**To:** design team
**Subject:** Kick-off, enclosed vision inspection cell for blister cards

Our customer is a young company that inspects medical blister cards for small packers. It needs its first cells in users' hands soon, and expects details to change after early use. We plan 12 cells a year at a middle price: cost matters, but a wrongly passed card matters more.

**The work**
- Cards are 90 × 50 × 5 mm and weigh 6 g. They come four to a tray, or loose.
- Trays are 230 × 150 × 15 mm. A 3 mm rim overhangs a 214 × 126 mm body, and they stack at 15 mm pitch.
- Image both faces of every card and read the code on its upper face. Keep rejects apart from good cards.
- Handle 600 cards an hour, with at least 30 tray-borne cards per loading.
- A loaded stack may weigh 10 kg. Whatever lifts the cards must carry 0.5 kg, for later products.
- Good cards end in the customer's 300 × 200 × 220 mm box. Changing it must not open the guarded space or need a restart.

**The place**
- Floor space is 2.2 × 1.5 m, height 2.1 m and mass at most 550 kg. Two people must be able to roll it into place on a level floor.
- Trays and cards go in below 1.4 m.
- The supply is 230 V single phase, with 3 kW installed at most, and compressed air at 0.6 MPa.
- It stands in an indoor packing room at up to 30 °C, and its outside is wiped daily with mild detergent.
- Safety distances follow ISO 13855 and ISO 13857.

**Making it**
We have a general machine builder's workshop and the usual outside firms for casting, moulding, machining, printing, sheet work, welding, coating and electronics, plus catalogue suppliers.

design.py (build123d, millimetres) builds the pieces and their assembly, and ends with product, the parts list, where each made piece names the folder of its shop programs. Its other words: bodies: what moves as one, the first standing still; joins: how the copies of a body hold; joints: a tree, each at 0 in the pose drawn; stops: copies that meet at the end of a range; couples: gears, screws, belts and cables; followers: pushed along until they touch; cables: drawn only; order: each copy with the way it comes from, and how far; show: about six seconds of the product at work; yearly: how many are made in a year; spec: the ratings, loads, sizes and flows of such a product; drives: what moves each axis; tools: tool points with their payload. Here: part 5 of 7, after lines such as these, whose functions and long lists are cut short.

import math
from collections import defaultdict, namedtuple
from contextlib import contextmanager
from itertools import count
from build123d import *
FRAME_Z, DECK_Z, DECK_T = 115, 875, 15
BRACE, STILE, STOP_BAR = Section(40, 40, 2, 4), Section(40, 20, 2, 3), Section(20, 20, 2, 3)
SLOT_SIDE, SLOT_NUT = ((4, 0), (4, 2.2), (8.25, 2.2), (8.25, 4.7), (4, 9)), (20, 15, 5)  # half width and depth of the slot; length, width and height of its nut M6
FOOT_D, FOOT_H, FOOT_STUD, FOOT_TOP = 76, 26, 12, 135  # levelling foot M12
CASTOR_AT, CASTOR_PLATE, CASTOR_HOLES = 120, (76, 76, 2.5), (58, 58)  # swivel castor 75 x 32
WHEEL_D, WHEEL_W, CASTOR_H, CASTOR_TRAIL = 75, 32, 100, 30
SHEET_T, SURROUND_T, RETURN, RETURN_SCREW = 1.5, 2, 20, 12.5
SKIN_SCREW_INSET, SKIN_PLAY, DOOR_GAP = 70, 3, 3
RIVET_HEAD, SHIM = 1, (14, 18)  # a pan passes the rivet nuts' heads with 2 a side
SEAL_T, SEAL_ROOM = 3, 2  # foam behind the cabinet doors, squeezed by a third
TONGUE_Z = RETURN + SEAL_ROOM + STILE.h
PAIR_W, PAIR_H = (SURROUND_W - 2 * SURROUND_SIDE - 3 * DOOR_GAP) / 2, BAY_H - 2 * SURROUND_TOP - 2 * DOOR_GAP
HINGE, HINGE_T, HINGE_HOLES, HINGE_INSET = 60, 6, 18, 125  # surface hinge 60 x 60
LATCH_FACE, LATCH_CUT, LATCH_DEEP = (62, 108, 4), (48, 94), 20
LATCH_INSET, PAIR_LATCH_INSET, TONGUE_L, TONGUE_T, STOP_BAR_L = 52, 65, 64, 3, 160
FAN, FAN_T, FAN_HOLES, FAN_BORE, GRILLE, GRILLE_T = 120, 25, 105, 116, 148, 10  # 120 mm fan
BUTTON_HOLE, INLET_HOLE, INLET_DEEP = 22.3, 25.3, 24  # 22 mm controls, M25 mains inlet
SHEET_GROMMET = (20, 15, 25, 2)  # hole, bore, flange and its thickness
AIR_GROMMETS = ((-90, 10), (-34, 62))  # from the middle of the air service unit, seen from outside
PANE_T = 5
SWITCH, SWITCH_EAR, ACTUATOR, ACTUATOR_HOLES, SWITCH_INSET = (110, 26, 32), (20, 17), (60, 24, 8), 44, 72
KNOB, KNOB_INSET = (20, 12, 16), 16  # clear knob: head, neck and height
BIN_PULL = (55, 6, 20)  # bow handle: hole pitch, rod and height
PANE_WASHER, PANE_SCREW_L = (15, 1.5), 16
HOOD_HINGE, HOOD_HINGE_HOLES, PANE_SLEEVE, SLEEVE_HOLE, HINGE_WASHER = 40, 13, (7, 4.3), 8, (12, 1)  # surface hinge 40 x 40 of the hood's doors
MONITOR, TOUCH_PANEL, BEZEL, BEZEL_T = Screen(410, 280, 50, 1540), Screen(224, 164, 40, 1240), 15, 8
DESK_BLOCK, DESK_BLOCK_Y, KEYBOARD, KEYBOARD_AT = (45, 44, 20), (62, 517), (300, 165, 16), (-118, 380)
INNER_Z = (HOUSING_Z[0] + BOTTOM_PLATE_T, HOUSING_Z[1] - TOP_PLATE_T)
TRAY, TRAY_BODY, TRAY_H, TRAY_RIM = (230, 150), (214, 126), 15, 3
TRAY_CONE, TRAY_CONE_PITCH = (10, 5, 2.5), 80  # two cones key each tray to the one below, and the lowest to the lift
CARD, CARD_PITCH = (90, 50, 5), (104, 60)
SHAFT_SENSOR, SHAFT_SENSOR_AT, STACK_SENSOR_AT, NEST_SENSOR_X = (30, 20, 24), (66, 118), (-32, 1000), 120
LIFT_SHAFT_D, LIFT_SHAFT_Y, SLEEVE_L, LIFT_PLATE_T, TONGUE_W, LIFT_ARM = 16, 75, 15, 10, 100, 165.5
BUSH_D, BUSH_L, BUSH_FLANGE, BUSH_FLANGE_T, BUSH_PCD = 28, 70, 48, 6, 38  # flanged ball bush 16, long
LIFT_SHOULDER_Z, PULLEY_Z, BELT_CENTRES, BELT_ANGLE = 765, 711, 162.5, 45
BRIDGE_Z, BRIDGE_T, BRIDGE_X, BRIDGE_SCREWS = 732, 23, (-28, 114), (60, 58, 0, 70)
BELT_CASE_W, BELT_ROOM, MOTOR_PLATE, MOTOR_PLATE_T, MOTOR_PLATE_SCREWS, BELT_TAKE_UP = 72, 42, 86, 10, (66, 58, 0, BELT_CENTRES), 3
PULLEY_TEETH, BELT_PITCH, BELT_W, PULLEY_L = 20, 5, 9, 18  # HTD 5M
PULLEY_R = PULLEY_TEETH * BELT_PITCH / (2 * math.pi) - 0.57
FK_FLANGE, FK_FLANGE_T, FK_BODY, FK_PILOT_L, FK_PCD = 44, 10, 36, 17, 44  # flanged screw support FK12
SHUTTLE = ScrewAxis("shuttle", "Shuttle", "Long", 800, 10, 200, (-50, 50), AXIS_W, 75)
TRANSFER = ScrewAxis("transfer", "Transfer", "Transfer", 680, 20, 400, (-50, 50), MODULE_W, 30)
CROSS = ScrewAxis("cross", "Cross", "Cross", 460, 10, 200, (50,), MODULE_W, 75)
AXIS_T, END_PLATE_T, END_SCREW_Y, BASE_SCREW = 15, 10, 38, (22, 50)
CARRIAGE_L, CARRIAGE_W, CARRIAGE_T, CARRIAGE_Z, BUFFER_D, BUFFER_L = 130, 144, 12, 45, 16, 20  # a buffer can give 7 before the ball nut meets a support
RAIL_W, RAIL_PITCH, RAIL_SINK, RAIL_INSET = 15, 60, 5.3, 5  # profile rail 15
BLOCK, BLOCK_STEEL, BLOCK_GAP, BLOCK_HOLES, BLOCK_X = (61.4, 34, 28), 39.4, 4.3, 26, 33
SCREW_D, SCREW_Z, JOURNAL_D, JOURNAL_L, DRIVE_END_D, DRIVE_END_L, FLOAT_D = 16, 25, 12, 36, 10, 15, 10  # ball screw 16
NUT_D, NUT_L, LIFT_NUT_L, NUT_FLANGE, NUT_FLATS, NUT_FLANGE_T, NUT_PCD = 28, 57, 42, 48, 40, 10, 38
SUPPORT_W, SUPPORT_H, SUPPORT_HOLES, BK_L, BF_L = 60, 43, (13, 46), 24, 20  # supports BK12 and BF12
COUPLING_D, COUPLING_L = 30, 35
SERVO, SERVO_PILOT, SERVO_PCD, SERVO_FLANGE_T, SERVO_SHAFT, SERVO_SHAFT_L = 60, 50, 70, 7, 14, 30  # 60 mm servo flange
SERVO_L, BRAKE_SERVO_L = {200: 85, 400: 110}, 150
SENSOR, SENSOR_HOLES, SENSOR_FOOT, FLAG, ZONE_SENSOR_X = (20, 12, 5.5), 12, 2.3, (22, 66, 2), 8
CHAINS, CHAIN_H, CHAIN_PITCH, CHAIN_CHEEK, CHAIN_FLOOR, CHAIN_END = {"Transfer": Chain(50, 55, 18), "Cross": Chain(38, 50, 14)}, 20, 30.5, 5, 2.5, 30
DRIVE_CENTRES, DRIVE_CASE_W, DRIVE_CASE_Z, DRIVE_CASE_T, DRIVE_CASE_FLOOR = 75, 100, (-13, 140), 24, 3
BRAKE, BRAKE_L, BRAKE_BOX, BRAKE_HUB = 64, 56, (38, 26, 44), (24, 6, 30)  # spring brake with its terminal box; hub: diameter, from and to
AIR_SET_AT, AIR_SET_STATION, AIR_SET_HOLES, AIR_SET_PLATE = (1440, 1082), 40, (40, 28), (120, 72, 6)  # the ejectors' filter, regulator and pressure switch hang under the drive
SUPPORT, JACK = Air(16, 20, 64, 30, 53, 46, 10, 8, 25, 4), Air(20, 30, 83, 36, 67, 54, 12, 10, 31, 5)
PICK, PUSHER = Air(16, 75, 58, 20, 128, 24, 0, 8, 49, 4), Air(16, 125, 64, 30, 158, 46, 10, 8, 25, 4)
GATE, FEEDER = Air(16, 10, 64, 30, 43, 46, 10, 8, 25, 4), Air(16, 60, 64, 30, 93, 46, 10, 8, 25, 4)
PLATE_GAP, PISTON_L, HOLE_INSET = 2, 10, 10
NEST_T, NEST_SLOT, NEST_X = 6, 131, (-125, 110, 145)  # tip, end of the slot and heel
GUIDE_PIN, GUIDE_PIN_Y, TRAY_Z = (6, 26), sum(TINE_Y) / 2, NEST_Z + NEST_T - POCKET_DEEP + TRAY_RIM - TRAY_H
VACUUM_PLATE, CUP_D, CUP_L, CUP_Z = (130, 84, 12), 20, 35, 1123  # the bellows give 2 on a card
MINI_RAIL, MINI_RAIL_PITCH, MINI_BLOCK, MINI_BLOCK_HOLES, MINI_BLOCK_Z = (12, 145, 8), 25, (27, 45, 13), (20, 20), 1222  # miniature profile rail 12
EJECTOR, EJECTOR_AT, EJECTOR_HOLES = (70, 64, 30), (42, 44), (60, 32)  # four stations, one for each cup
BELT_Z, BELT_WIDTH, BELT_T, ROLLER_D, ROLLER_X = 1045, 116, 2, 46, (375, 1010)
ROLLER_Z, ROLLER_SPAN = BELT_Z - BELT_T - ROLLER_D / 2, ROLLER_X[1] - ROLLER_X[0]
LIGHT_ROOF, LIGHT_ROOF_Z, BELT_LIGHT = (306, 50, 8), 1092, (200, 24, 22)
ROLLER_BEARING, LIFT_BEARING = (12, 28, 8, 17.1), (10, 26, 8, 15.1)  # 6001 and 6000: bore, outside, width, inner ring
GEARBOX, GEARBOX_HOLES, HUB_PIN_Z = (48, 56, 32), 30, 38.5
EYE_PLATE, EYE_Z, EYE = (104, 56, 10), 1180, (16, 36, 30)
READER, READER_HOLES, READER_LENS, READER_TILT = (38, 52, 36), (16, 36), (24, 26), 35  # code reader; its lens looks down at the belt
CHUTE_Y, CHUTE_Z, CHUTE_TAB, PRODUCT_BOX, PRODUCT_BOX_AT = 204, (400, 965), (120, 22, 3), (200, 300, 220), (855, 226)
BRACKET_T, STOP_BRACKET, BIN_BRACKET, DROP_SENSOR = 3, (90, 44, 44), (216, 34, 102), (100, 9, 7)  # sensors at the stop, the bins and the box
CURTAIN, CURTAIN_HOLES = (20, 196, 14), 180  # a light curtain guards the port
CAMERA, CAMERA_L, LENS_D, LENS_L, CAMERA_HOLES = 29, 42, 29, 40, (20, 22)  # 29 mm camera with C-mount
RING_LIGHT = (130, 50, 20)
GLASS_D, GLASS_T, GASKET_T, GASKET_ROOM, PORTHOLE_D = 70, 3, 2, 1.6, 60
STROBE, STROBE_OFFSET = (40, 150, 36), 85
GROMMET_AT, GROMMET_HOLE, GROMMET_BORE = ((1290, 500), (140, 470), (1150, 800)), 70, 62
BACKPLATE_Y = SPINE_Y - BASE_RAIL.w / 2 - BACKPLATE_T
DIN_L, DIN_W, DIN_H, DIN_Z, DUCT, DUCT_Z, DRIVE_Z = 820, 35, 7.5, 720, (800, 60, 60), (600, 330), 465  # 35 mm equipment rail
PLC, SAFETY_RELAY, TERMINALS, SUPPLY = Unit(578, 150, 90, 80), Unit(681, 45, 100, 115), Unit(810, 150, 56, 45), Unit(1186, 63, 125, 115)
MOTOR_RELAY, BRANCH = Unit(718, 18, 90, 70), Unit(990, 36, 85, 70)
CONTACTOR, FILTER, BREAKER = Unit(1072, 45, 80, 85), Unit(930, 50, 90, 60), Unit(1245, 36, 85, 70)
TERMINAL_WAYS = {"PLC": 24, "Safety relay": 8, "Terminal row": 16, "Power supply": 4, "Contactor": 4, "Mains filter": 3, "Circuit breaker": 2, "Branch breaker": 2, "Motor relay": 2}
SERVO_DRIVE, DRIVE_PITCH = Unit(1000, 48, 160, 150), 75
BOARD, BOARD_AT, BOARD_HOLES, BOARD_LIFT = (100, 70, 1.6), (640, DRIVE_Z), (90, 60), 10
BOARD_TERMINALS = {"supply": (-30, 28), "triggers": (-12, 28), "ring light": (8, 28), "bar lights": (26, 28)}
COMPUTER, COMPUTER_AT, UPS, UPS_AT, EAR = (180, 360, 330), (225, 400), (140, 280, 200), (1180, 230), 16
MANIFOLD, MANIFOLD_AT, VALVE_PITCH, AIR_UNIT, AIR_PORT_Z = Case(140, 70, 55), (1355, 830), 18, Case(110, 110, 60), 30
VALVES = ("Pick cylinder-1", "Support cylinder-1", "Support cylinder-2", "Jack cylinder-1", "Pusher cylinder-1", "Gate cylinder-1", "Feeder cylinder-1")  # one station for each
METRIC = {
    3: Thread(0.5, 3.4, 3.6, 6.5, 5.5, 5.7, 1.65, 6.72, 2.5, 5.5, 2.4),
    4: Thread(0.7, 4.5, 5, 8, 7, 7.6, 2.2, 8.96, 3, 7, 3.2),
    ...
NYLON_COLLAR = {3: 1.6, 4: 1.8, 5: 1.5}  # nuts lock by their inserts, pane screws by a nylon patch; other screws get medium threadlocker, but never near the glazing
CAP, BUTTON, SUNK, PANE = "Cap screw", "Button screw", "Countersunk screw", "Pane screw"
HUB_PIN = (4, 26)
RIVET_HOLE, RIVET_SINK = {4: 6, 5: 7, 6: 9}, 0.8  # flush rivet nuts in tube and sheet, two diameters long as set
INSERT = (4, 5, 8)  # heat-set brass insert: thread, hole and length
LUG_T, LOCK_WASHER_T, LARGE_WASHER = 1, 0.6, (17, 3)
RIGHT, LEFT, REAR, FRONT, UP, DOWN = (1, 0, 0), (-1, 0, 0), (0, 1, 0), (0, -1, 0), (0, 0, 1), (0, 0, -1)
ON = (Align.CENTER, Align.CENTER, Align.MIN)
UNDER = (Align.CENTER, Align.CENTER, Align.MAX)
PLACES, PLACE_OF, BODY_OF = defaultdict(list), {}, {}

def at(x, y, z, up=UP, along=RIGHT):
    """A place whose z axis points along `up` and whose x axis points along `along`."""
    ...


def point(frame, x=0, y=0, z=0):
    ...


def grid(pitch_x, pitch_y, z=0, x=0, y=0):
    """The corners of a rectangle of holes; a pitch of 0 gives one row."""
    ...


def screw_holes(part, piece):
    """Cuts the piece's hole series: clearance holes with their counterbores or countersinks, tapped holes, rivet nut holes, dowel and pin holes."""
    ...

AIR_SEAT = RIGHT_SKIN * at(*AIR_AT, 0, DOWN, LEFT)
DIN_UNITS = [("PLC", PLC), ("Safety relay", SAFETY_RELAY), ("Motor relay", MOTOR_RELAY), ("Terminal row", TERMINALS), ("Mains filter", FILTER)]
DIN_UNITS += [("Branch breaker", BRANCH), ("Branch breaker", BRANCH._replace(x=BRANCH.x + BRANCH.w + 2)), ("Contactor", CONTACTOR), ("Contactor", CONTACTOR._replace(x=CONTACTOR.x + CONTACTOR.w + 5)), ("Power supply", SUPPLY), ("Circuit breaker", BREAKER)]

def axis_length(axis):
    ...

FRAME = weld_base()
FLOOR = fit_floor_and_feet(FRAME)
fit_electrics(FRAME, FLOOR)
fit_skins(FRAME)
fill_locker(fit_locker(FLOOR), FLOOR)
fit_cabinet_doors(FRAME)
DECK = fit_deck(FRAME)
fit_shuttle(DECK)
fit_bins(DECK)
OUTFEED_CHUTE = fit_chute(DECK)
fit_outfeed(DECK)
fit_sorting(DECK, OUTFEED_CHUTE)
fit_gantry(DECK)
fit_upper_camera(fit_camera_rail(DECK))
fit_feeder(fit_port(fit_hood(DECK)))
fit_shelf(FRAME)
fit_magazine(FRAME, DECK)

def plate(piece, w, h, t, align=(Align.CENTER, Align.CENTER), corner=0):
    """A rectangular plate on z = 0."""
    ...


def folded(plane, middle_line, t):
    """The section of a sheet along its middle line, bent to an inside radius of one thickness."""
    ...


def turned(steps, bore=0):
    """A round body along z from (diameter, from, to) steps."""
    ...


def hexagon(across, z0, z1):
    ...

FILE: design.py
# ---------------------------------------------------------------- bought: fasteners, feet and door furniture
def make_screw(head, d, length):
    m, tip = METRIC[d], 0.6 * METRIC[d].pitch
    top = {CAP: d, BUTTON: m.button_h, SUNK: 0}[head]
    with BuildPart() as part:
        with BuildSketch(Plane.XZ):
            with BuildLine():
                if head == CAP:
                    Polyline((d / 2, 0), (m.cap / 2, 0), (m.cap / 2, 0.9 * d), (m.cap / 2 - 0.1 * d, d), (0, d))
                elif head == BUTTON:
                    Polyline((d / 2, 0), (m.button / 2, 0), (m.button / 2, 0.15 * top))
                    RadiusArc((m.button / 2, 0.15 * top), (0.42 * d, top), -m.button / 2)
                    Line((0.42 * d, top), (0, top))
                else:
                    Polyline((d / 2, (d - m.sunk) / 2), (m.sunk / 2, 0), (0, 0))
                Polyline((0, top), (0, -length), (d / 2 - tip, -length), (d / 2, tip - length), (d / 2, (d - m.sunk) / 2 if head == SUNK else 0))
            make_face()
        revolve(axis=Axis.Z)
        add(hexagon(m.key if head == CAP else 0.6 * d, top - 0.4 * d, top), mode=Mode.SUBTRACT)
    return part.part


def make_nut(d):
    with BuildPart() as part:
        add(hexagon(METRIC[d].nut, 0, METRIC[d].nut_h))
        if d in NYLON_COLLAR:
            Cylinder(0.47 * METRIC[d].nut, METRIC[d].nut_h + NYLON_COLLAR[d], align=ON)
        Hole(d / 2)
    return part.part


def make_insert_m4x8():
    thread, hole, length = INSERT
    return turned([(hole, -length, 0)], thread)


def rivet_nut(d):
    r = RIVET_HOLE[d] / 2
    with BuildPart() as part:
        with BuildSketch(Plane.XZ):
            Polygon((d / 2 + 0.05, 0), (r + RIVET_SINK, 0), (r, -RIVET_SINK), (r, -2 * d), (d / 2, -2 * d), (d / 2, -0.8 * d), (d / 2 + 0.05, -0.8 * d), align=None)
        revolve(axis=Axis.Z)
    return part.part


def make_rivet_nut_m4():
    return rivet_nut(4)


def make_rivet_nut_m5():
    return rivet_nut(5)


def make_rivet_nut_m6():
    return rivet_nut(6)


def make_toothed_washer():
    return turned([(10, 0, LOCK_WASHER_T)], 5.3)


def make_flanged_rivet_nut_m5():
    with BuildPart() as part:
        add(turned([(RIVET_HOLE[5], -10, 0), (10, -RIVET_HEAD, 0)], 5))
        Hole(2.55, 4)
    return part.part


def make_pane_screw_m5x16():
    with BuildPart() as part:
        with Locations((0, 0, PANE_WASHER[1])):
            add(make_screw(BUTTON, 5, PANE_SCREW_L))
        Cylinder(PANE_WASHER[0] / 2, PANE_WASHER[1], align=ON)
    return part.part


def make_skin_shim():
    with BuildPart() as part:
        with BuildSketch():
            RectangleRounded(*SHIM, 2)
            with Locations((0, -SHIM[1] / 2)):
                SlotCenterToCenter(SHIM[1], METRIC[5].clear, rotation=90, mode=Mode.SUBTRACT)
        extrude(amount=SKIN_PLAY - RIVET_HEAD)
    return part.part


def make_pane_sleeve():
    return turned([(PANE_SLEEVE[0], 0, PANE_T)], PANE_SLEEVE[1])


def make_large_washer():
    return turned([(LARGE_WASHER[0], 0, LARGE_WASHER[1])], 6.4)


def make_dowel(d, length):
    with BuildPart() as part:
        Cylinder(d / 2, length, align=ON)
        chamfer(part.edges().filter_by(GeomType.CIRCLE), 0.5)
    return part.part


def make_stacking_cone():
    with BuildPart() as part:
        Cone(TRAY_CONE[0] / 2, TRAY_CONE[1] / 2, TRAY_CONE[2], align=ON)
        Cylinder(2, 8, align=UNDER)
        add(hexagon(2.5, 0.5, TRAY_CONE[2]), mode=Mode.SUBTRACT)
    return part.part


def make_guide_pin():
    with BuildPart() as part:
        add(turned([(GUIDE_PIN[0], -GUIDE_PIN[1], 0), (4, 0, NEST_T)]))
        chamfer(part.edges().sort_by(Axis.Z)[0], 0.5)
        with Locations((0, 0, -GUIDE_PIN[1])):
            Box(1, GUIDE_PIN[0], 2, align=ON, mode=Mode.SUBTRACT)
    return part.part


def make_stile_seal():
    return plate("Stile seal", STILE.w - 10, PAIR_H - 10, SEAL_T)


def make_stop_seal():
    return plate("Stop seal", STOP_BAR.w - 8, STOP_BAR_L - 10, SEAL_T)


def make_levelling_foot():
    r = FOOT_D / 2
    with BuildPart() as part:
        with BuildSketch(Plane.XZ):
            Polygon((0, 0), (r - 4, 0), (r - 4, 12), (r, 12), (r, 17), (14, FOOT_H), (FOOT_STUD / 2, FOOT_H), (FOOT_STUD / 2, FOOT_TOP), (0, FOOT_TOP), align=None)
        revolve(axis=Axis.Z)
        add(hexagon(FOOT_STUD + 1, FOOT_H, FOOT_H + 9))
    return part.part


def make_castor_fork():
    axle_z = WHEEL_D / 2 - CASTOR_H
    with BuildPart() as part:
        with BuildSketch(Plane.XZ):
            Polygon((22, -12), (-28, -12), (-CASTOR_TRAIL - 12, axle_z - 10), (-CASTOR_TRAIL + 10, axle_z - 10), align=None)
        extrude(amount=WHEEL_W / 2 + 4, both=True)
        with Locations((0, 0, -16)):
            Box(3 * WHEEL_D, WHEEL_W + 3, CASTOR_H, align=UNDER, mode=Mode.SUBTRACT)
        Cylinder(25, 12, align=UNDER)
        Box(*CASTOR_PLATE, align=UNDER)
        with Locations(at(-CASTOR_TRAIL, 0, axle_z, REAR)):
            Cylinder(4, WHEEL_W + 12)
        screw_holes(part, "Castor fork")
    return part.part


def make_castor_wheel():
    with BuildPart() as part:
        Cylinder(WHEEL_D / 2, WHEEL_W)
        fillet(part.edges().filter_by(GeomType.CIRCLE), 4)
        Cylinder(8, WHEEL_W + 2.9)  # hub
        Hole(4.05)
    return part.part


def hinge_leaf(piece, size, pin):
    """The frame's leaf has the two outer knuckles and the pin, the door's leaf the middle one."""
    r, side = HINGE_T - 0.5, -1 if pin else 1
    knuckles = [(end * 3 * size / 8, size / 4) for end in (-1, 1)] if pin else [(0, size / 2 - 0.2)]
    with BuildPart() as part:
        with BuildSketch() as outline:
            with Locations((side * (size / 2 + HINGE_T) / 2, 0)):
                Rectangle(size / 2 - HINGE_T, size)
            fillet(outline.vertices().group_by(Axis.X)[-1 if side > 0 else 0], 4)
        extrude(amount=HINGE_T)
        for y, width in knuckles:
            with Locations(at(0, y, HINGE_T, REAR)):
                Cylinder(r, width)
            with Locations((side * (HINGE_T + 2) / 2, y, 1)):
                Box(HINGE_T - 2, width, HINGE_T - 1, align=ON)
        with Locations(at(0, 0, HINGE_T, REAR)):
            Cylinder(2.5 if pin else 2.55, size, mode=Mode.ADD if pin else Mode.SUBTRACT)
        screw_holes(part, piece)
    return part.part


def make_hinge_frame_leaf():
    return hinge_leaf("Hinge frame leaf", HINGE, True)


def make_hinge_door_leaf():
    return hinge_leaf("Hinge door leaf", HINGE, False)


def make_hood_hinge_frame_leaf():
    return hinge_leaf("Hood hinge frame leaf", HOOD_HINGE, True)


def make_hood_hinge_door_leaf():
    return hinge_leaf("Hood hinge door leaf", HOOD_HINGE, False)


def make_hinge_washer():
    return turned([(HINGE_WASHER[0], 0, HINGE_WASHER[1])], PANE_SLEEVE[1])


def make_door_knob():
    head, neck, height = KNOB
    with BuildPart() as part:
        add(turned([(neck, 0, height), (head, height - 8, height)]))
        fillet(part.edges().filter_by(GeomType.CIRCLE).group_by(SortBy.RADIUS)[-1], 3)
        screw_holes(part, "Door knob")
    return part.part


def make_slot_nut():
    """It bears on the slot's lips at z = 0."""
    length, width, height = SLOT_NUT
    side = [(3.8, 1.5), (3.8, 0), (width / 2, 0), (width / 2, -2.5), (width / 2 - 2.5, -height)]
    with BuildPart() as part:
        with BuildSketch(Plane.XZ):
            Polygon(*[(-x, z) for x, z in side], *side[::-1], align=None)
        extrude(amount=length / 2, both=True)
        screw_holes(part, "Slot nut")
    return part.part


def make_latch_housing():
    with BuildPart() as part:
        with BuildSketch():
            RectangleRounded(*LATCH_FACE[:2], 6)
        extrude(amount=-LATCH_FACE[2])
        with BuildSketch():
            RectangleRounded(LATCH_CUT[0] - 0.5, LATCH_CUT[1] - 0.5, 2)
        extrude(amount=LATCH_DEEP)
        with BuildSketch(Plane.XY.offset(LATCH_DEEP - 5)):
            RectangleRounded(36, 78, 4)
        extrude(amount=-LATCH_DEEP, mode=Mode.SUBTRACT)
        Hole(6.05)
        screw_holes(part, "Latch housing")
    return part.part


def make_latch_grip():
    with BuildPart() as part:
        with BuildSketch(Plane.XY.offset(-2)):
            SlotOverall(34, 16, rotation=90)
        extrude(amount=LATCH_DEEP - 3.1)
        add(turned([(12, LATCH_DEEP - 6, TONGUE_Z), (15, LATCH_DEEP + 0.1, LATCH_DEEP + 2)]))
        with Locations((0, 0, TONGUE_Z)):
            Box(8, 8, TONGUE_T - 0.2, align=ON)
        with Locations((0, 0, -2)):  # keyway of the lock
            Box(2, 8, 8, align=ON, mode=Mode.SUBTRACT)
        screw_holes(part, "Latch grip")
    return part.part


def make_latch_strap():
    y, z = LATCH_CUT[1] / 2 + 4, LATCH_DEEP - SHEET_T + 1
    with BuildPart() as part:
        extrude(folded(Plane.YZ, [(-y, 0), (-y, z), (y, z), (y, 0)], 2), amount=14, both=True)
        Hole(8.5)
        screw_holes(part, "Latch strap")
    return part.part


def make_latch_tongue():
    with BuildPart() as part:
        with BuildSketch():
            with Locations((TONGUE_L / 2 - 5, 0)):
                SlotOverall(TONGUE_L + 10, 20)
            Rectangle(8.1, 8.1, mode=Mode.SUBTRACT)
        extrude(amount=TONGUE_T)
        under = part.faces().sort_by(Axis.Z)[0]
        chamfer(under.outer_wire().edges(), 4, TONGUE_T / 2, reference=under)  # the ramp that draws the door onto its foam
    return part.part


def make_door_switch():
    """A body between two lower ears."""
    with BuildPart() as part:
        for length, height in ((SWITCH[0], SWITCH_EAR[1]), (SWITCH[0] - 2 * SWITCH_EAR[0], SWITCH[2])):
            with BuildSketch():
                RectangleRounded(length, SWITCH[1], 3)
            extrude(amount=height)
        screw_holes(part, "Door switch")
    return part.part


def make_door_switch_magnet():
    return plate("Door switch magnet", *ACTUATOR, corner=3)


def bow_handle(piece, pitch, rod, height):
    """A round rod bent to a bow, its two feet on z = 0."""
    with BuildPart() as part:
        with BuildLine() as path:
            FilletPolyline((-pitch / 2, 0, 0), (-pitch / 2, 0, height - rod / 2), (pitch / 2, 0, height - rod / 2), (pitch / 2, 0, 0), radius=1.25 * rod)
        with BuildSketch():
            with Locations((-pitch / 2, 0)):
                Circle(rod / 2)
        sweep(path=path.wire())
        screw_holes(part, piece)
    return part.part


def make_bin_handle():
    return bow_handle("Bin handle", *BIN_PULL)


# ---------------------------------------------------------------- bought: guides, screws and motors
def rail_section(play):
    w, waist, h = RAIL_W / 2 + play, 5.5 + play, RAIL_W + play
    half = [(w, 0), (w, 6.75), (waist, 8.7), (waist, 10.2), (w, 12), (w, h)]
    with BuildSketch(Plane.YZ) as section:
        Polygon(*half, *[(-y, z) for y, z in half[::-1]], align=None)
    return section.sketch


def profile_rail(axis):
    with BuildPart() as part:
        extrude(rail_section(0), amount=axis_length(axis) / 2 - RAIL_INSET, both=True)
        screw_holes(part, f"{axis.kind} rail")
    return part.part


def make_long_rail():
    return profile_rail(SHUTTLE)


def make_transfer_rail():
    return profile_rail(TRANSFER)


def mini_rail_section(play):
    w, _, h = MINI_RAIL
    with BuildSketch(Plane.XZ) as section:
        Rectangle(w + 2 * play, h + play, align=(Align.CENTER, Align.MIN))
        with Locations(*grid(w + 2 * play, 0, y=h - 2.5)):  # ball tracks
            Rectangle(2, 2 - 2 * play, mode=Mode.SUBTRACT)
    return section.sketch


def make_pick_rail():
    with BuildPart() as part:
        extrude(mini_rail_section(0), amount=MINI_RAIL[1] / 2, both=True)
        screw_holes(part, "Pick rail")
    return part.part


def make_pick_rail_block():
    w, length, h = MINI_BLOCK
    with BuildPart() as part:
        with Locations((0, 0, h)):
            Box(w, length, h - 3, align=UNDER)
        extrude(mini_rail_section(0.03), amount=length, both=True, mode=Mode.SUBTRACT)
        screw_holes(part, "Pick rail block")
    return part.part


def make_cross_rail():
    return profile_rail(CROSS)


def make_rail_block():
    with BuildPart() as part:
        with Locations((0, 0, BLOCK_GAP)):
            Box(BLOCK_STEEL, BLOCK[1], BLOCK[2] - BLOCK_GAP, align=ON)
            Box(BLOCK[0], BLOCK[1] - 1, BLOCK[2] - BLOCK_GAP - 1, align=ON)  # end caps with their wipers
        extrude(rail_section(0.1), amount=BLOCK[0], both=True, mode=Mode.SUBTRACT)
        screw_holes(part, "Rail block")
    return part.part


def thread_length(axis):
    return axis_length(axis) - axis.back - BF_L


def ball_screw(length, floating=11, drive_end=DRIVE_END_L):
    """The shoulder for the fixed bearing lies on z = 0, the ball thread above it."""
    return turned([(DRIVE_END_D, -JOURNAL_L - drive_end, 0), (JOURNAL_D, -JOURNAL_L, 0), (SCREW_D, 0, length), (FLOAT_D, length, length + floating)])


def ball_nut(piece, length):
    with BuildPart() as part:
        Cylinder(NUT_FLANGE / 2, NUT_FLANGE_T, align=UNDER)
        Box(NUT_FLANGE, NUT_FLATS, NUT_FLANGE_T, align=UNDER, mode=Mode.INTERSECT)
        Cylinder(NUT_D / 2 - 0.01, length - NUT_FLANGE_T, align=ON)
        Hole(SCREW_D / 2 + 0.2)
        screw_holes(part, piece)
    return part.part


def make_shuttle_ball_screw():
    return ball_screw(thread_length(SHUTTLE))


def make_shuttle_ball_nut():
    return ball_nut("Shuttle ball nut", NUT_L)


def make_transfer_ball_screw():
    """Its drive end runs on through the pulley into the brake."""
    return ball_screw(thread_length(TRANSFER), drive_end=TRANSFER.back - JOURNAL_L + END_PLATE_T + DRIVE_CASE_T + MOTOR_PLATE_T + BRAKE_HUB[2])


def make_transfer_ball_nut():
    return ball_nut("Transfer ball nut", NUT_L)


def make_cross_ball_screw():
    return ball_screw(thread_length(CROSS))


def make_cross_ball_nut():
    return ball_nut("Cross ball nut", NUT_L)


def make_lift_ball_screw():
    return ball_screw(INNER_Z[1] - LIFT_SHOULDER_Z, LIFT_BEARING[2])


def make_lift_ball_nut():
    return ball_nut("Lift ball nut", LIFT_NUT_L)


def bearing_pair(play=0):
    """Inner rings of the angular-contact pair, their ball tracks and the lock nut, below the screw's shoulder."""
    return turned([(20 + 2 * play, -24, 10 * play), (26 + 2 * play, -15 - play, -7 + play), (22 + 2 * play, -JOURNAL_L + 1, -23.2 + play)], 0 if play else JOURNAL_D)


def support_block(piece, x0, length, room):
    with BuildPart() as part:
        with BuildSketch(Plane.YZ.offset(x0)):
            Rectangle(SUPPORT_W, SUPPORT_H, align=(Align.CENTER, Align.MIN))
        extrude(amount=length)
        add(room, mode=Mode.SUBTRACT)
        screw_holes(part, piece)
    return part.part


def make_fixed_support():
    return support_block("Fixed support", -1, BK_L, at(0, 0, SCREW_Z, LEFT, REAR) * bearing_pair(0.1))


def make_fixed_support_bearing():
    return bearing_pair()


def make_floating_support():
    return support_block("Floating support", 0, BF_L, at(0, 0, SCREW_Z, RIGHT, REAR) * turned([(LIFT_BEARING[3] + 0.2, 0, BF_L), (22, BF_L - 1, BF_L)]))


def make_floating_support_bearing():
    return turned([(LIFT_BEARING[3], 0, LIFT_BEARING[2])], FLOAT_D)


def make_lift_support():
    shoulder = LIFT_SHOULDER_Z - BRIDGE_Z - BRIDGE_T
    with BuildPart() as part:
        with BuildSketch():
            RectangleRounded(FK_FLANGE, FK_FLANGE, 5)
        extrude(amount=FK_FLANGE_T)
        Cylinder(FK_BODY / 2 - 0.01, FK_PILOT_L, align=UNDER)
        with Locations((0, 0, shoulder)):
            add(bearing_pair(0.1), mode=Mode.SUBTRACT)
        screw_holes(part, "Lift support")
    return part.part


def make_lift_support_bearing():
    return bearing_pair()


def make_lift_bearing_outer_ring():
    return turned([(LIFT_BEARING[1], 0, LIFT_BEARING[2])], LIFT_BEARING[3] + 0.1)


def make_lift_bearing_inner_ring():
    return turned([(LIFT_BEARING[3], 0, LIFT_BEARING[2])], LIFT_BEARING[0])


def make_roller_bearing_outer_ring():
    return turned([(ROLLER_BEARING[1], 0, ROLLER_BEARING[2])], ROLLER_BEARING[3] + 0.1)


def make_roller_bearing_inner_ring():
    return turned([(ROLLER_BEARING[3], 0, ROLLER_BEARING[2])], ROLLER_BEARING[0])


def make_coupling():
    with BuildPart() as part:
        add(turned([(COUPLING_D, 0, 13), (COUPLING_D - 4, 13, COUPLING_L - 13), (COUPLING_D, COUPLING_L - 13, COUPLING_L)], DRIVE_END_D))
        add(turned([(SERVO_SHAFT, DRIVE_END_L + 2, COUPLING_L)]), mode=Mode.SUBTRACT)
    return part.part


def make_buffer():
    return turned([(4, -8, 0), (BUFFER_D, 0, BUFFER_L)])


def servo_rotor(length, play=0):
    return turned([(SERVO_SHAFT + 2 * play, 22 - length - play, SERVO_SHAFT_L), (30 + 2 * play, 32 - length - play, play - 14)])


def servo_case(piece, length):
    """Flange on z = 0, stator, encoder cap, and the power and encoder plugs on +y."""
    with BuildPart() as part:
        with BuildSketch():
            RectangleRounded(SERVO, SERVO, 4)
        extrude(amount=-SERVO_FLANGE_T)
        for z0, z1, side in ((-SERVO_FLANGE_T, 20 - length, SERVO), (20 - length, -length, SERVO - 3)):
            with BuildSketch(Plane.XY.offset(z0)) as section:
                Rectangle(side, side)
                chamfer(section.vertices(), side - 43.5)
            extrude(amount=z1 - z0)
        Cylinder(SERVO_PILOT / 2 - 0.01, 3, align=ON)
        with Locations((0, SERVO / 2 + 5, 12 - length), (0, SERVO / 2 + 5, 38 - length)):
            Box(20, 16, 16)
        add(servo_rotor(length, 0.1), mode=Mode.SUBTRACT)
        screw_holes(part, piece)
    return part.part


def make_servo_200_w():
    return servo_case("Servo 200 W", SERVO_L[200])


def make_servo_200_w_rotor():
    return servo_rotor(SERVO_L[200])


def make_servo_400_w():
    return servo_case("Servo 400 W", SERVO_L[400])


def make_servo_400_w_rotor():
    return servo_rotor(SERVO_L[400])


def make_brake_servo_400_w():
    return servo_case("Brake servo 400 W", BRAKE_SERVO_L)


def make_brake_servo_400_w_rotor():
    return servo_rotor(BRAKE_SERVO_L)


def pulley(bore):
    with BuildPart() as part:
        with BuildSketch():
            Circle(PULLEY_R)
            with PolarLocations(PULLEY_R - 0.6, PULLEY_TEETH):
                Circle(1.55, mode=Mode.SUBTRACT)
        extrude(amount=BELT_W + 4)
        add(turned([(36, 0, 1.5), (36, BELT_W + 2.5, BELT_W + 4), (25, BELT_W + 4, PULLEY_L)]))
        Hole(bore / 2)
    return part.part


def make_screw_pulley():
    return pulley(DRIVE_END_D)


def make_motor_pulley():
    with BuildPart() as part:
        add(pulley(SERVO_SHAFT))
        add(turned([(30, -4, 0), (22, -9, 0)], SERVO_SHAFT))
    return part.part


def toothed_belt(centres):
    with BuildPart() as part:
        with BuildSketch():
            with Locations((centres / 2, 0)):
                SlotCenterToCenter(centres, 2 * PULLEY_R + 3.5)
                SlotCenterToCenter(centres, 2 * PULLEY_R, mode=Mode.SUBTRACT)
        extrude(amount=BELT_W)
    return part.part


def make_lift_belt():
    return toothed_belt(BELT_CENTRES)


def make_transfer_belt():
    return toothed_belt(DRIVE_CENTRES)


def make_drive_pulley():
    return pulley(SERVO_SHAFT)


def brake_hub(play=0):
    d, start, end = BRAKE_HUB
    return turned([(d + 2 * play, -end - play, play - start), (2 * d + 2 * play, -end + 6 - play, -end + 10 + play)], 0 if play else DRIVE_END_D)


def make_screw_brake_hub():
    return brake_hub()


def make_screw_brake():
    """Flange on z = 0, magnet body, and the terminal box on -y."""
    with BuildPart() as part:
        with BuildSketch():
            RectangleRounded(BRAKE, BRAKE, 4)
        extrude(amount=-SERVO_FLANGE_T)
        with BuildSketch() as section:
            Rectangle(BRAKE, BRAKE)
            with GridLocations(BRAKE, BRAKE, 2, 2):  # room for the screws
                RectangleRounded(25, 25, 5, mode=Mode.SUBTRACT)
        extrude(section.sketch, amount=-BRAKE_L)
        with Locations((0, -(BRAKE + BRAKE_BOX[1]) / 2, BRAKE_BOX[2] / 2 - BRAKE_L)):
            Box(*BRAKE_BOX)
        add(brake_hub(0.1), mode=Mode.SUBTRACT)
        Hole(DRIVE_END_D / 2 + 1, BRAKE_HUB[2] + 2)
        screw_holes(part, "Screw brake")
    return part.part


def make_lift_shaft():
    with BuildPart() as part:
        Cylinder(LIFT_SHAFT_D / 2, INNER_Z[1] - INNER_Z[0], align=ON)
        screw_holes(part, "Lift shaft")
    return part.part


def make_ball_bush():
    with BuildPart() as part:
        add(turned([(BUSH_FLANGE, 0, BUSH_FLANGE_T), (BUSH_D, 0, BUSH_L)], LIFT_SHAFT_D + 0.04))
        screw_holes(part, "Ball bush")
    return part.part


def make_stop_sleeve():
    return turned([(BUSH_D, 0, SLEEVE_L)], LIFT_SHAFT_D - 0.4)


def make_outfeed_belt():
    with BuildPart() as part:
        with BuildSketch():
            SlotCenterToCenter(ROLLER_SPAN, ROLLER_D + 2 * BELT_T)
            SlotCenterToCenter(ROLLER_SPAN, ROLLER_D, mode=Mode.SUBTRACT)
        extrude(amount=BELT_WIDTH / 2, both=True)
    return part.part


def motor_hub(play=0):
    return turned([(20 + 2 * play, 1 - 10 * play, GEARBOX[2] + 2), (28 + 2 * play, 10 - play, 22 + play), (26, GEARBOX[2] + 1, GEARBOX[2] + 11)], 0 if play else ROLLER_BEARING[0])


def make_belt_gear_motor():
    with BuildPart() as part:
        with BuildSketch():
            RectangleRounded(*GEARBOX[:2], 5)
        extrude(amount=GEARBOX[2])
        with Locations(at(0, -GEARBOX[1] / 2, GEARBOX[2] / 2, FRONT)):
            Cylinder(GEARBOX[2] / 2 - 0.5, 65, align=ON)
        add(motor_hub(0.1), mode=Mode.SUBTRACT)
        screw_holes(part, "Belt gear motor")
    return part.part


def make_belt_gear_motor_hub():
    with BuildPart() as part:
        add(motor_hub())
        with Locations(at(0, 0, HUB_PIN_Z, RIGHT, REAR)):
            Hole(HUB_PIN[0] / 2)
    return part.part


def make_hub_pin():
    return turned([(HUB_PIN[0], 0, HUB_PIN[1])], 2.4)  # as driven; free it is 4.5 across, and its slot isn't drawn


# ---------------------------------------------------------------- bought: pneumatics
def pistons(air):
    return [0] if air.guide else [-air.pitch / 2, air.pitch / 2]


def piston_back(air):
    return -air.stroke - PISTON_L - 12


def cylinder_body(piece, air):
    """The nose lies on z = 0. Two speed-control fittings and two reed switches stand on the +x side."""
    with BuildPart() as part:
        with BuildSketch():
            RectangleRounded(air.w, air.t, 2)
        extrude(amount=-air.length)
        for x in pistons(air):
            with Locations((x, 0, 0)):
                add(turned([(air.bore, piston_back(air), -12), (air.bore / 2 + 0.1, -12, 0)]), mode=Mode.SUBTRACT)
        if air.guide:
            with GridLocations(air.pitch, 0, 2, 1):
                Hole(air.guide / 2 + 0.03)
        with Locations(*[at(air.w / 2, 0, z, RIGHT, REAR) for z in (-9, 9 - air.length)]):
            Cylinder(5, 12, align=ON)
        with Locations(*[(air.w / 2, 0, z) for z in (-20, 20 - air.length)]):
            Box(6, 5, 9)
        screw_holes(part, piece)
    return part.part


def cylinder_slide(piece, air):
    """Tool plate, pistons and guide rods, drawn retracted."""
    with BuildPart() as part:
        with Locations((0, 0, PLATE_GAP)):
            Box(air.w - 2, min(air.t - 2, air.bore + 9), air.plate, align=ON)
        for x in pistons(air):
            with Locations((x, 0, 0)):
                add(turned([(air.bore / 2, piston_back(air), PLATE_GAP), (air.bore - 0.1, piston_back(air), piston_back(air) + PISTON_L)]))
        if air.guide:
            with GridLocations(air.pitch, 0, 2, 1):
                add(turned([(air.guide, -air.length - (30 if air.stroke > 50 else 0), PLATE_GAP)]))
        screw_holes(part, piece)
    return part.part


def make_support_cylinder():
    return cylinder_body("Support cylinder", SUPPORT)


def make_support_cylinder_slide():
    return cylinder_slide("Support cylinder slide", SUPPORT)


def make_jack_cylinder():
    return cylinder_body("Jack cylinder", JACK)


def make_jack_cylinder_slide():
    return cylinder_slide("Jack cylinder slide", JACK)


def make_pick_cylinder():
    return cylinder_body("Pick cylinder", PICK)


def make_pick_cylinder_slide():
    return cylinder_slide("Pick cylinder slide", PICK)


def make_pusher_cylinder():
    return cylinder_body("Pusher cylinder", PUSHER)


def make_pusher_cylinder_slide():
    return cylinder_slide("Pusher cylinder slide", PUSHER)


def make_suction_cup_stem():
    with BuildPart() as part:
        add(turned([(5, -CUP_L + 14, 5), (7, -CUP_L + 18, -3)]))
        add(hexagon(8, -3, 0))
        Hole(1.1)
    return part.part


def make_suction_cup():
    r = CUP_D / 2
    outside = [(r, 0), (4.5, 5), (r - 1, 9), (4.5, 13), (4.5, 18)]
    with BuildPart() as part:
        with BuildSketch(Plane.XZ):
            with Locations((0, -CUP_L)):
                Polygon(*outside, (2.5, 18), (2.5, 13), (r - 3, 9), (3, 5), (r - 1.2, 0), align=None)
        revolve(axis=Axis.Z)
    return part.part


def make_vacuum_fitting():
    with BuildPart() as part:
        add(turned([(5, -4, 0), (8, 0, 17)]))
        add(hexagon(9, 0, 6))
        Hole(1.25)
    return part.part


def make_vacuum_ejector():
    """Four stations on one block, each with its filter and its vacuum switch."""
    w, h, deep = EJECTOR
    with BuildPart() as part:
        Box(w, h, deep - 10, align=ON)
        for y in ((k - 1.5) * h / 4 for k in range(4)):
            with Locations((12, y, 0)):
                Box(24, h / 4 - 3, deep, align=ON)
            with Locations(at(-14, y, deep - 8, RIGHT, REAR)):
                Cylinder(6, 22)
        screw_holes(part, "Vacuum ejector")
    return part.part

def make_ejector_air_set():
    """Its back lies on z = 0. From the right: filter with bowl and drain, regulator with gauge and knob, pressure switch with a hand valve."""
    size = AIR_SET_STATION
    with BuildPart() as part:
        Box(3 * size, size - 2, size, align=ON)
        for x, steps in ((size, [(34, 0, 58), (12, 0, 70)]), (0, [(24, 0, 34), (32, 34, 58)]), (-size, [(14, 0, 32), (28, 32, 44)])):
            with Locations(at(x, 0, size / 2, FRONT)):
                add(turned(steps))
        add(turned([(12, size, size + 8), (28, size + 8, size + 22)]))
        with Locations((-size - 2, 0, size)):
            Box(26, 30, 16, align=ON)
        screw_holes(part, "Ejector air set")
    return part.part


def make_gate_cylinder():
    return cylinder_body("Gate cylinder", GATE)


def make_gate_cylinder_slide():
    return cylinder_slide("Gate cylinder slide", GATE)


def make_feeder_cylinder():
    return cylinder_body("Feeder cylinder", FEEDER)


def make_feeder_cylinder_slide():
    return cylinder_slide("Feeder cylinder slide", FEEDER)


def eared_box(w, h, deep):
    """A case on z = 0 with a fixing ear at each end of y."""
    with BuildPart() as part:
        Box(w, h, deep, align=ON)
        Box(min(w, 40), h + 2 * EAR, 3, align=ON)
    return part.part


def make_valve_manifold():
    with BuildPart() as part:
        add(eared_box(MANIFOLD.w, MANIFOLD.h, 22))
        with GridLocations(VALVE_PITCH, 0, len(VALVES), 1):
            Box(15, MANIFOLD.h - 8, MANIFOLD.deep, align=ON)
        with Locations(*[at(*spot, RIGHT, REAR) for spot in grid(0, 40, 11, MANIFOLD.w / 2)]):  # exhaust filters
            Cylinder(8, 35, align=ON)
        screw_holes(part, "Valve manifold")
    return part.part


def make_air_service_unit():
    with BuildPart() as part:
        add(eared_box(40, AIR_UNIT.h, 6))
        with Locations((0, 10, 0)):
            Box(AIR_UNIT.w, 40, AIR_UNIT.deep - 12, align=ON)
            Cylinder(18, AIR_UNIT.deep, align=ON)  # gauge
        with Locations(at(0, 0, 26, REAR)):  # drain cock, bowl and knob
            add(turned([(8, -AIR_UNIT.h / 2, 0), (34, 8 - AIR_UNIT.h / 2, AIR_UNIT.h / 2 - 2)]))
        with Locations(at(AIR_UNIT.w / 2, 10, AIR_PORT_Z, RIGHT, REAR)):  # G1/4 plug for the works' hose
            add(turned([(17, 0, 7), (12, 0, 25)], 7.2))
        screw_holes(part, "Air service unit")
    return part.part


# ---------------------------------------------------------------- bought: optics and sensors
def make_camera():
    with BuildPart() as part:
        Box(CAMERA, CAMERA, CAMERA_L)
        front = CAMERA_L / 2
        add(turned([(LENS_D - 3, front, front + LENS_L), (LENS_D - 0.4, front + 8, front + 18), (LENS_D - 0.4, front + 24, front + LENS_L), (12, -front - 6, 0)]))
        add(turned([(LENS_D - 7, front + LENS_L - 3, front + LENS_L)]), mode=Mode.SUBTRACT)
        screw_holes(part, "Camera")
    return part.part


def make_ring_light():
    with BuildPart() as part:
        add(turned([(RING_LIGHT[0], 0, RING_LIGHT[2])], RING_LIGHT[1]))
        with Locations((0, 0, 0)):
            Cone(RING_LIGHT[1] / 2 + 14, RING_LIGHT[1] / 2, 10, align=ON, mode=Mode.SUBTRACT)
        screw_holes(part, "Ring light")
    return part.part


def make_bar_strobe():
    w, length, h = STROBE
    with BuildPart() as part:
        with BuildSketch(Plane.XZ):
            Polygon((-w / 2, 0), (w / 2, 0), (w / 2, h - 28), (w / 2 - 28, h), (-w / 2, h), align=None)
        extrude(amount=length / 2, both=True)
        Box(w / 2, length + 2 * EAR, 3, align=ON)
        screw_holes(part, "Bar strobe")
    return part.part


def make_camera_window():
    return turned([(GLASS_D, 0, GLASS_T)])


def make_window_gasket():
    return turned([(GLASS_D, 0, GASKET_T)], PORTHOLE_D)


def make_limit_sensor():
    return plate("Limit sensor", *SENSOR, corner=1)


def make_tray_sensor():
    return plate("Tray sensor", *SENSOR, corner=1)


def make_presence_sensor():
    return plate("Presence sensor", *SENSOR, corner=1)


def make_drop_sensor():
    return plate("Drop sensor", *DROP_SENSOR, corner=1)


def make_shaft_sensor():
    return plate("Shaft sensor", *SHAFT_SENSOR, corner=2)


def make_photo_sensor():
    return plate("Photo sensor", *EYE, corner=2)


def make_code_reader():
    """Its back lies on z = 0; the plug stands on +x."""
    w, h, deep = READER
    down = (0, -math.cos(math.radians(READER_TILT)), math.sin(math.radians(READER_TILT)))
    with BuildPart() as part:
        with BuildSketch():
            RectangleRounded(w, h, 4)
        extrude(amount=deep)
        with Locations(at(0, 12 - h / 2, deep - 14, down)):
            Cylinder(READER_LENS[0] / 2, READER_LENS[1], align=ON)
        with Locations(at(w / 2, 0, deep / 2, RIGHT, REAR)):
            Cylinder(7, 24, align=ON)
        screw_holes(part, "Code reader")
    return part.part


def make_belt_light():
    return plate("Belt light", *BELT_LIGHT, corner=2)


def make_light_curtain():
    return plate("Light curtain", *CURTAIN, corner=2)


# ---------------------------------------------------------------- bought: controls and electrics
def screen_case(piece, screen):
    with BuildPart() as part:
        with BuildSketch():
            RectangleRounded(screen.w, screen.h, 3)
        extrude(amount=BEZEL_T)
        Box(screen.w - 2 * BEZEL, screen.h - 2 * BEZEL, screen.deep, align=UNDER)
        add(screen_glass(screen, 1), mode=Mode.SUBTRACT)
        screw_holes(part, piece)
    return part.part


def screen_glass(screen, room=0):
    with BuildPart() as part:
        with Locations((0, 0, BEZEL_T)):
            Box(screen.w - 2 * (BEZEL - room - 1), screen.h - 2 * (BEZEL - room - 1), 1.5, align=UNDER)
    return part.part


def make_monitor():
    return screen_case("Monitor", MONITOR)


def make_monitor_screen():
    return screen_glass(MONITOR)


def make_touch_panel():
    return screen_case("Touch panel", TOUCH_PANEL)


def make_touch_panel_screen():
    return screen_glass(TOUCH_PANEL)


def control_body(collar_h, deep=47):
    """Collar on z = 0, M22 x 1.5 neck and contact block behind it."""
    with BuildPart() as part:
        add(turned([(29.5, 0, collar_h), (22, -13, 0)]))
        Box(15, 15, deep, align=UNDER)
    return part.part


def make_push_button():
    return control_body(11)


def make_push_button_cap():
    return turned([(23, 11, 14)])


def make_emergency_stop():
    return control_body(11)


def make_emergency_stop_head():
    with BuildPart() as part:
        add(turned([(20, 11, 22), (40, 22, 39)]))
        fillet(part.edges().filter_by(GeomType.CIRCLE).sort_by(Axis.Z)[-1], 6)
    return part.part


def make_isolator():
    with BuildPart() as part:
        add(control_body(6, 60))
        Box(64, 64, 6, align=ON)
    return part.part


def make_isolator_handle():
    with BuildPart() as part:
        add(turned([(48, 6, 16)]))
        with Locations((0, 0, 16)):
            Box(12, 44, 16, align=ON)
    return part.part


def make_ring_nut():
    return turned([(29, 0, 6)], 22)


def make_keyboard():
    with BuildPart() as part:
        with BuildSketch():
            RectangleRounded(*KEYBOARD[:2], 5)
        extrude(amount=KEYBOARD[2])
        chamfer(part.edges().group_by(Axis.Z)[-1], 2)
    return part.part


def make_mains_inlet():
    with BuildPart() as part:
        add(turned([(23, -INLET_DEEP, 0), (25, -10, 0), (36, 0, 28)]))
        add(hexagon(38, 0, 6))
        add(turned([(30, 8, 28)]), mode=Mode.SUBTRACT)
        with Locations((0, 0, 8)), PolarLocations(8, 3, start_angle=90):
            Cylinder(2, 16, align=ON)
        with Locations((0, 15, 8)):
            Box(4, 4, 20, align=ON)  # key
    return part.part


def make_mains_inlet_nut():
    with BuildPart() as part:
        add(hexagon(32, 0, 6))
        Hole(12.5)
    return part.part


def make_cable_grommet():
    return turned([(GROMMET_HOLE + 1.4, -DECK_T, 0), (GROMMET_HOLE + 8, 0, 2)], GROMMET_BORE)


def make_sheet_grommet():
    hole, bore, flange, lip = SHEET_GROMMET
    return turned([(flange, 0, lip), (hole, -SHEET_T, 0), (flange, -SHEET_T - lip, -SHEET_T)], bore)


def make_filter_grille():
    with BuildPart() as part:
        with BuildSketch():
            RectangleRounded(GRILLE, GRILLE, 6)
            with GridLocations(0, 10, 1, 9):
                Rectangle(FAN_BORE, 5, mode=Mode.SUBTRACT)
        extrude(amount=GRILLE_T)
        screw_holes(part, "Filter grille")
    return part.part


def make_fan_frame():
    with BuildPart() as part:
        with BuildSketch():
            RectangleRounded(FAN, FAN, 5)
            Circle(FAN_BORE / 2, mode=Mode.SUBTRACT)
        extrude(amount=FAN_T)
        with BuildSketch():
            Circle(21)
            with PolarLocations(0, 2):
                Rectangle(FAN - 2, 4)
        extrude(amount=3)
        screw_holes(part, "Fan frame")
    return part.part


def make_fan_rotor():
    with BuildPart() as part:
        add(turned([(42, 3, FAN_T - 1)]))
        with Locations((0, 0, FAN_T / 2 + 1)), PolarLocations(37, 7):
            Box(36, 24, 1.5, rotation=(40, 0, 0))
    return part.part


def make_equipment_rail():
    half = [(13.5, 0), (13.5, DIN_H - 1), (DIN_W / 2, DIN_H - 1), (DIN_W / 2, DIN_H), (12.5, DIN_H), (12.5, 1)]
    with BuildPart() as part:
        with BuildSketch(Plane.YZ):
            Polygon(*half, *[(-y, z) for y, z in half[::-1]], align=None)
        extrude(amount=DIN_L / 2, both=True)
        screw_holes(part, "Equipment rail")
    return part.part


def rail_unit(unit, ways):
    """A case that clips on the 35 mm rail, with a row of terminals along its upper and lower shoulder."""
    with BuildPart() as part:
        Box(unit.w, unit.h, unit.deep - 15, align=ON)
        Box(unit.w, unit.h - 30, unit.deep, align=ON)
        Box(unit.w, DIN_W + 8, 3, align=UNDER)
        Box(unit.w, DIN_W, 1, align=UNDER, mode=Mode.SUBTRACT)
        Box(unit.w, DIN_W - 5, 3, align=UNDER, mode=Mode.SUBTRACT)
        with Locations((0, 0, unit.deep - 15)), GridLocations(unit.w / ways, unit.h - 15, ways, 2):
            Hole(2, 4)
    return part.part


def make_plc():
    return rail_unit(PLC, TERMINAL_WAYS["PLC"])


def make_safety_relay():
    return rail_unit(SAFETY_RELAY, TERMINAL_WAYS["Safety relay"])


def make_terminal_row():
    return rail_unit(TERMINALS, TERMINAL_WAYS["Terminal row"])


def make_power_supply():
    return rail_unit(SUPPLY, TERMINAL_WAYS["Power supply"])


def make_contactor():
    return rail_unit(CONTACTOR, TERMINAL_WAYS["Contactor"])


def make_mains_filter():
    return rail_unit(FILTER, TERMINAL_WAYS["Mains filter"])


def make_circuit_breaker():
    return rail_unit(BREAKER, TERMINAL_WAYS["Circuit breaker"])


def make_branch_breaker():
    return rail_unit(BRANCH, TERMINAL_WAYS["Branch breaker"])


def make_motor_relay():
    return rail_unit(MOTOR_RELAY, TERMINAL_WAYS["Motor relay"])


def make_cable_duct():
    length, w, h = DUCT
    with BuildPart() as part:
        Box(length, w, h, align=ON)
        with Locations((0, 0, 2)):
            Box(length, w - 4, h, align=ON, mode=Mode.SUBTRACT)
        screw_holes(part, "Cable duct")
    return part.part


def make_servo_drive():
    unit = SERVO_DRIVE
    with BuildPart() as part:
        add(eared_box(unit.w, unit.h, unit.deep - 10))
        with Locations((-12, 40, 0), (12, 40, 0), (-12, -40, 0), (12, -40, 0)):  # mains, control, motor and encoder plugs
            Box(14, 44, unit.deep, align=ON)
        screw_holes(part, "Servo drive")
    return part.part


def make_earth_lug():
    with BuildPart() as part:
        Cylinder(5, LUG_T, align=ON)
        Box(5, 18, LUG_T, align=(Align.CENTER, Align.MIN, Align.MIN))
        with Locations(at(0, 15, 2.5, REAR)):
            Cylinder(2.5, 12)
        screw_holes(part, "Earth lug")
    return part.part


def chain_end(label):
    """The bracket at either end of an energy chain; the lines are tied to its floor."""
    inside = CHAINS[label].inside
    with BuildPart() as part:
        Box(CHAIN_END, inside + 2 * CHAIN_CHEEK, CHAIN_H, align=(Align.MAX, Align.CENTER, Align.MIN))
        with Locations((0, 0, CHAIN_FLOOR)):
            Box(CHAIN_END, inside, CHAIN_H, align=(Align.MAX, Align.CENTER, Align.MIN), mode=Mode.SUBTRACT)
        screw_holes(part, f"{label} chain end")
    return part.part


def make_transfer_chain_end():
    return chain_end("Transfer")


def make_cross_chain_end():
    return chain_end("Cross")


def make_board_pillar():
    with BuildPart() as part:
        add(hexagon(5.5, 0, BOARD_LIFT))
        add(turned([(3, -8, 0)]))
        screw_holes(part, "Board pillar")
    return part.part


def floor_unit(piece, size):
    with BuildPart() as part:
        Box(*size, align=ON)
        Box(size[0] + 2 * EAR, size[1] - 30, 3, align=ON)
        with Locations((0, -size[1] / 2, size[2] / 2)), GridLocations(12, 0, 8, 1):  # air inlet
            Box(5, 4, size[2] / 2, mode=Mode.SUBTRACT)
        screw_holes(part, piece)
    return part.part


def make_computer():
    return floor_unit("Computer", COMPUTER)


def make_backup_supply():
    return floor_unit("Backup supply", UPS)


def make_product_box():
    with BuildPart() as part:
        with BuildSketch():
            RectangleRounded(*PRODUCT_BOX[:2], 12)
        extrude(amount=PRODUCT_BOX[2])
        offset(amount=-2.5, openings=part.faces().sort_by(Axis.Z)[-1])
    return part.part


# ---------------------------------------------------------------- the work
def make_tray():
    with BuildPart() as part:
        with BuildSketch():
            RectangleRounded(*TRAY_BODY, 4)
        extrude(amount=TRAY_H - TRAY_RIM)
        with BuildSketch(Plane.XY.offset(TRAY_H)):
            RectangleRounded(*TRAY, 4)
        extrude(amount=-TRAY_RIM)
        with Locations((0, 0, TRAY_H)), GridLocations(*CARD_PITCH, 2, 2):
            Box(CARD[0] + 2, CARD[1] + 2, CARD[2] + 1, align=UNDER, mode=Mode.SUBTRACT)
        foot, tip, height = TRAY_CONE
        with Locations(*grid(0, TRAY_CONE_PITCH, TRAY_H)):
            Cone(foot / 2, tip / 2, height, align=ON)
        with Locations(*grid(0, TRAY_CONE_PITCH)):
            Cone(foot / 2 + 0.1, tip / 2 - 0.4, height + 0.5, align=ON, mode=Mode.SUBTRACT)
    return part.part


def make_blister_card():
    with BuildPart() as part:
        with BuildSketch(Plane.XY.offset(CARD[2])):
            RectangleRounded(*CARD[:2], 4)
        extrude(amount=-0.6)
        with GridLocations(20, 24, 4, 2):
            Cylinder(6, CARD[2], align=ON)
    return part.part


# ---------------------------------------------------------------- cables and air lines
# Supply rails
#   230 V 25 A: inlet, isolator, breaker C25, filter, terminal row, and two branches of 10 A. One feeds the four servo drives (2.8 A rated,
#               8.4 A peak each) through two contactors in series; the other the 24 V supply and the backup supply, which feeds the computer.
#   Earth:      from the inlet to the terminal row, and from there to backplate, base, deck, hood, magazine and the three steel doors.
#               The right skin, which carries the mains parts, has a wire of its own from the inlet.
#               The isolator's auxiliary contact shuts off the backup supply's output.
#   24 V 10 A:  supply to the fuse terminals; from there PLC, safety relay, motor relay, the two brakes, strobe board, belt light, light curtain, screens and fans: 8.3 A in all.
#   Air 0.5 MPa: service unit, dump valve, manifold; both 4 mm tubes of a cylinder go to one valve, which stays where it is without power.
#               The ejectors' 6 mm tube branches off before the dump valve and passes their own air set, so neither a valve nor a stop drops a card.
# Drivers and inputs
#   Lift, shuttle, transfer and cross servos: one drive each, with a motor and an encoder cable; those of lift and transfer also switch their brakes.
#   The encoders are absolute, so no axis homes after a stop; the home sensors serve to set them. The lift passes its own at each tray, which shows if its hub has slipped.
#   Belt motor: the motor relay. That relay, fourteen valve solenoids, three for each ejector, the belt light, two camera triggers and the drives' pulse and direction: 38 PLC outputs.
#   Ten limit sensors, fourteen reed switches, four vacuum switches, two pressure switches, two tray sensors, five presence sensors,
#   three drop sensors, four buttons and the safety relay's state: 47 PLC inputs.
#   The transfer's home sensor releases the cross slide's drive for travel either way, and the cross slide's releases the transfer's for forward travel,
#   so the head can't be driven into the beam. Behind the beam, on the way to the feeder, the cross drive's own position window releases the transfer.
#   Ring light and bar lights: the two channels of the strobe board, each fired by its camera's exposure output. Cameras and code readers: Ethernet with power from the computer.
# Safety relay
#   Two stop buttons, seven door switches on the hood, one under the feeder's cover and one on the locker's door, the port's light curtain and two shaft sensors all give the one stop, of category 1.
#   At once all four drives brake their axes to rest (SS1), and the motor relay's feed and the dump valve drop, which vents fingers, jack, gate, feeder and pusher; the pick slide hangs on its check valve.
#   Then the two brakes fall, the drives' torque goes off (STO), and the relay's delayed output drops both contactors.
#   The shaft sensors lose the last tray when it has risen 11, while its rim is still 9 down in the magazine's opening and shuts it.
#   It arms again only by the reset button under the console's stop, with a tray back in the opening, and only if both contactors and the dump valve report off.
#   After a stop that only the locker's door has caused, it arms by itself once the door shuts, and the cycle goes on where it stopped.
# Each cable is drawn as one line for all its cores, and the pick slide's tubes, 240 long, by their shortest way
MAINS, MOTOR, SIGNAL, DATA, EARTH, TUBE = "black rubber", "#d87018 rubber", "#484848 rubber", "#584078 rubber", "#90b030 rubber", "#3c78c8 plastic"
CABLES, LANES = [], defaultdict(count)
BEND = 3.3  # bend radius in diameters


def X(value):
    return value, None, None


def Y(value):
    return None, value, None


def Z(value):
    return None, None, value


def guide_points(d, body, moves):
    """Points and headings along a way of straight moves: short jogs are slanted, corners rounded."""
    corners = [Vector(moves[0])]
    for move in moves[1:]:
        corner = Vector(*(old if new is None else new for old, new in zip(corners[-1], move)))
        if (corner - corners[-1]).length > 0.01:
            corners.append(corner)
    while True:
        runs = [b - a for a, b in zip(corners, corners[1:])]
        turns = [0, *(math.radians(a.get_angle(b)) for a, b in zip(runs, runs[1:])), 0]
        cuts = [BEND * d * math.tan(min(turn, 3) / 2) for turn in turns]
        straight = [k for k in range(1, len(runs)) if turns[k] < 0.001]
        tight = [k + (runs[k + 1].length > runs[k - 1].length) for k in range(1, len(runs) - 1) if cuts[k] + cuts[k + 1] > runs[k].length]
        if not straight + tight:
            break
        del corners[(straight + tight)[0]]
    points = []
    for k, run in enumerate(runs):
        way, start, end = run.normalized(), min(cuts[k], run.length), min(cuts[k + 1], run.length)
        spots = [corners[k] + way * start, corners[k + 1] - way * end][: 1 if run.length - start - end < 0.5 else 2]
        points += [[body, [round(v, 1) for v in spot], [round(v, 3) for v in way]] for spot in spots]
    return points


def cable(d, finish, moves, bends=None, **moving):
    """A cable from the frame; its ways on moving bodies follow by the bodies' names. `bends` continue a body's way through its energy chain."""
    ways = {"frame": moves, **moving}
    CABLES.append({"d": d, "finish": finish, "through": [p for body, way in ways.items() if way for p in guide_points(d, body, way) + (bends or {}).get(body, [])]})


def reverse(moves):
    points = [moves[0]]
    for move in moves[1:]:
        points.append([old if new is None else new for old, new in zip(points[-1], move)])
    return points[::-1]


def socket(copy, spot, way, lead=30):
    """A plug on a piece, and the straight lead that leaves it."""
    return [point(PLACE_OF[copy], *spot), point(PLACE_OF[copy], *(Vector(spot) + Vector(way) * lead))]


def lane(name, side=6, pitch=7.2):
    """The next free place across a duct or a grommet."""
    row, column = divmod(next(LANES[name]) % side**2, side)
    return (row - (side - 1) / 2) * pitch, (column - (side - 1) / 2) * pitch


def terminal(piece, upper=False, number=0, lead=40):
    unit = [unit for name, unit in DIN_UNITS if name == piece][number]
    ways = TERMINAL_WAYS[piece]
    x = (next(LANES[piece, upper, number]) % ways - (ways - 1) / 2) * unit.w / ways
    return socket(f"{piece}-{number + 1}", (x, (unit.h - 15) / 2 * (1 if upper else -1), unit.deep - 15), UP, lead)


def drive_plug(number, side, upper, lead=50):
    return socket(f"Servo drive-{number}", (12 * side, 40 if upper else -40, SERVO_DRIVE.deep), UP, lead)


def valve_port(cylinder, port):
    """One of the two outlets of that cylinder's own valve."""
    x = (VALVES.index(cylinder) - (len(VALVES) - 1) / 2) * VALVE_PITCH
    return socket("Valve manifold-1", (x, 20 * port - 10, MANIFOLD.deep), UP, 25 + 10 * port)


def manifold_end(y):
    return socket("Valve manifold-1", (-MANIFOLD.w / 2, y, 11), LEFT, 50)


def service_lead(x):
    """From the top of the air service unit in through the upper grommet."""
    x, y = AIR_GROMMETS[1][0] + x, AIR_GROMMETS[1][1]
    return [point(AIR_SEAT, x, *spot) for spot in ((30, AIR_PORT_Z), (y, AIR_PORT_Z), (y, -60))]


def board_terminal(name):
    x, y = BOARD_TERMINALS[name]
    mouth, above = socket("Strobe board-1", (x, y + 5, BOARD[2] + 4), REAR, 25)
    return [mouth, above, (above[0], BACKPLATE_Y - 100, above[2])]
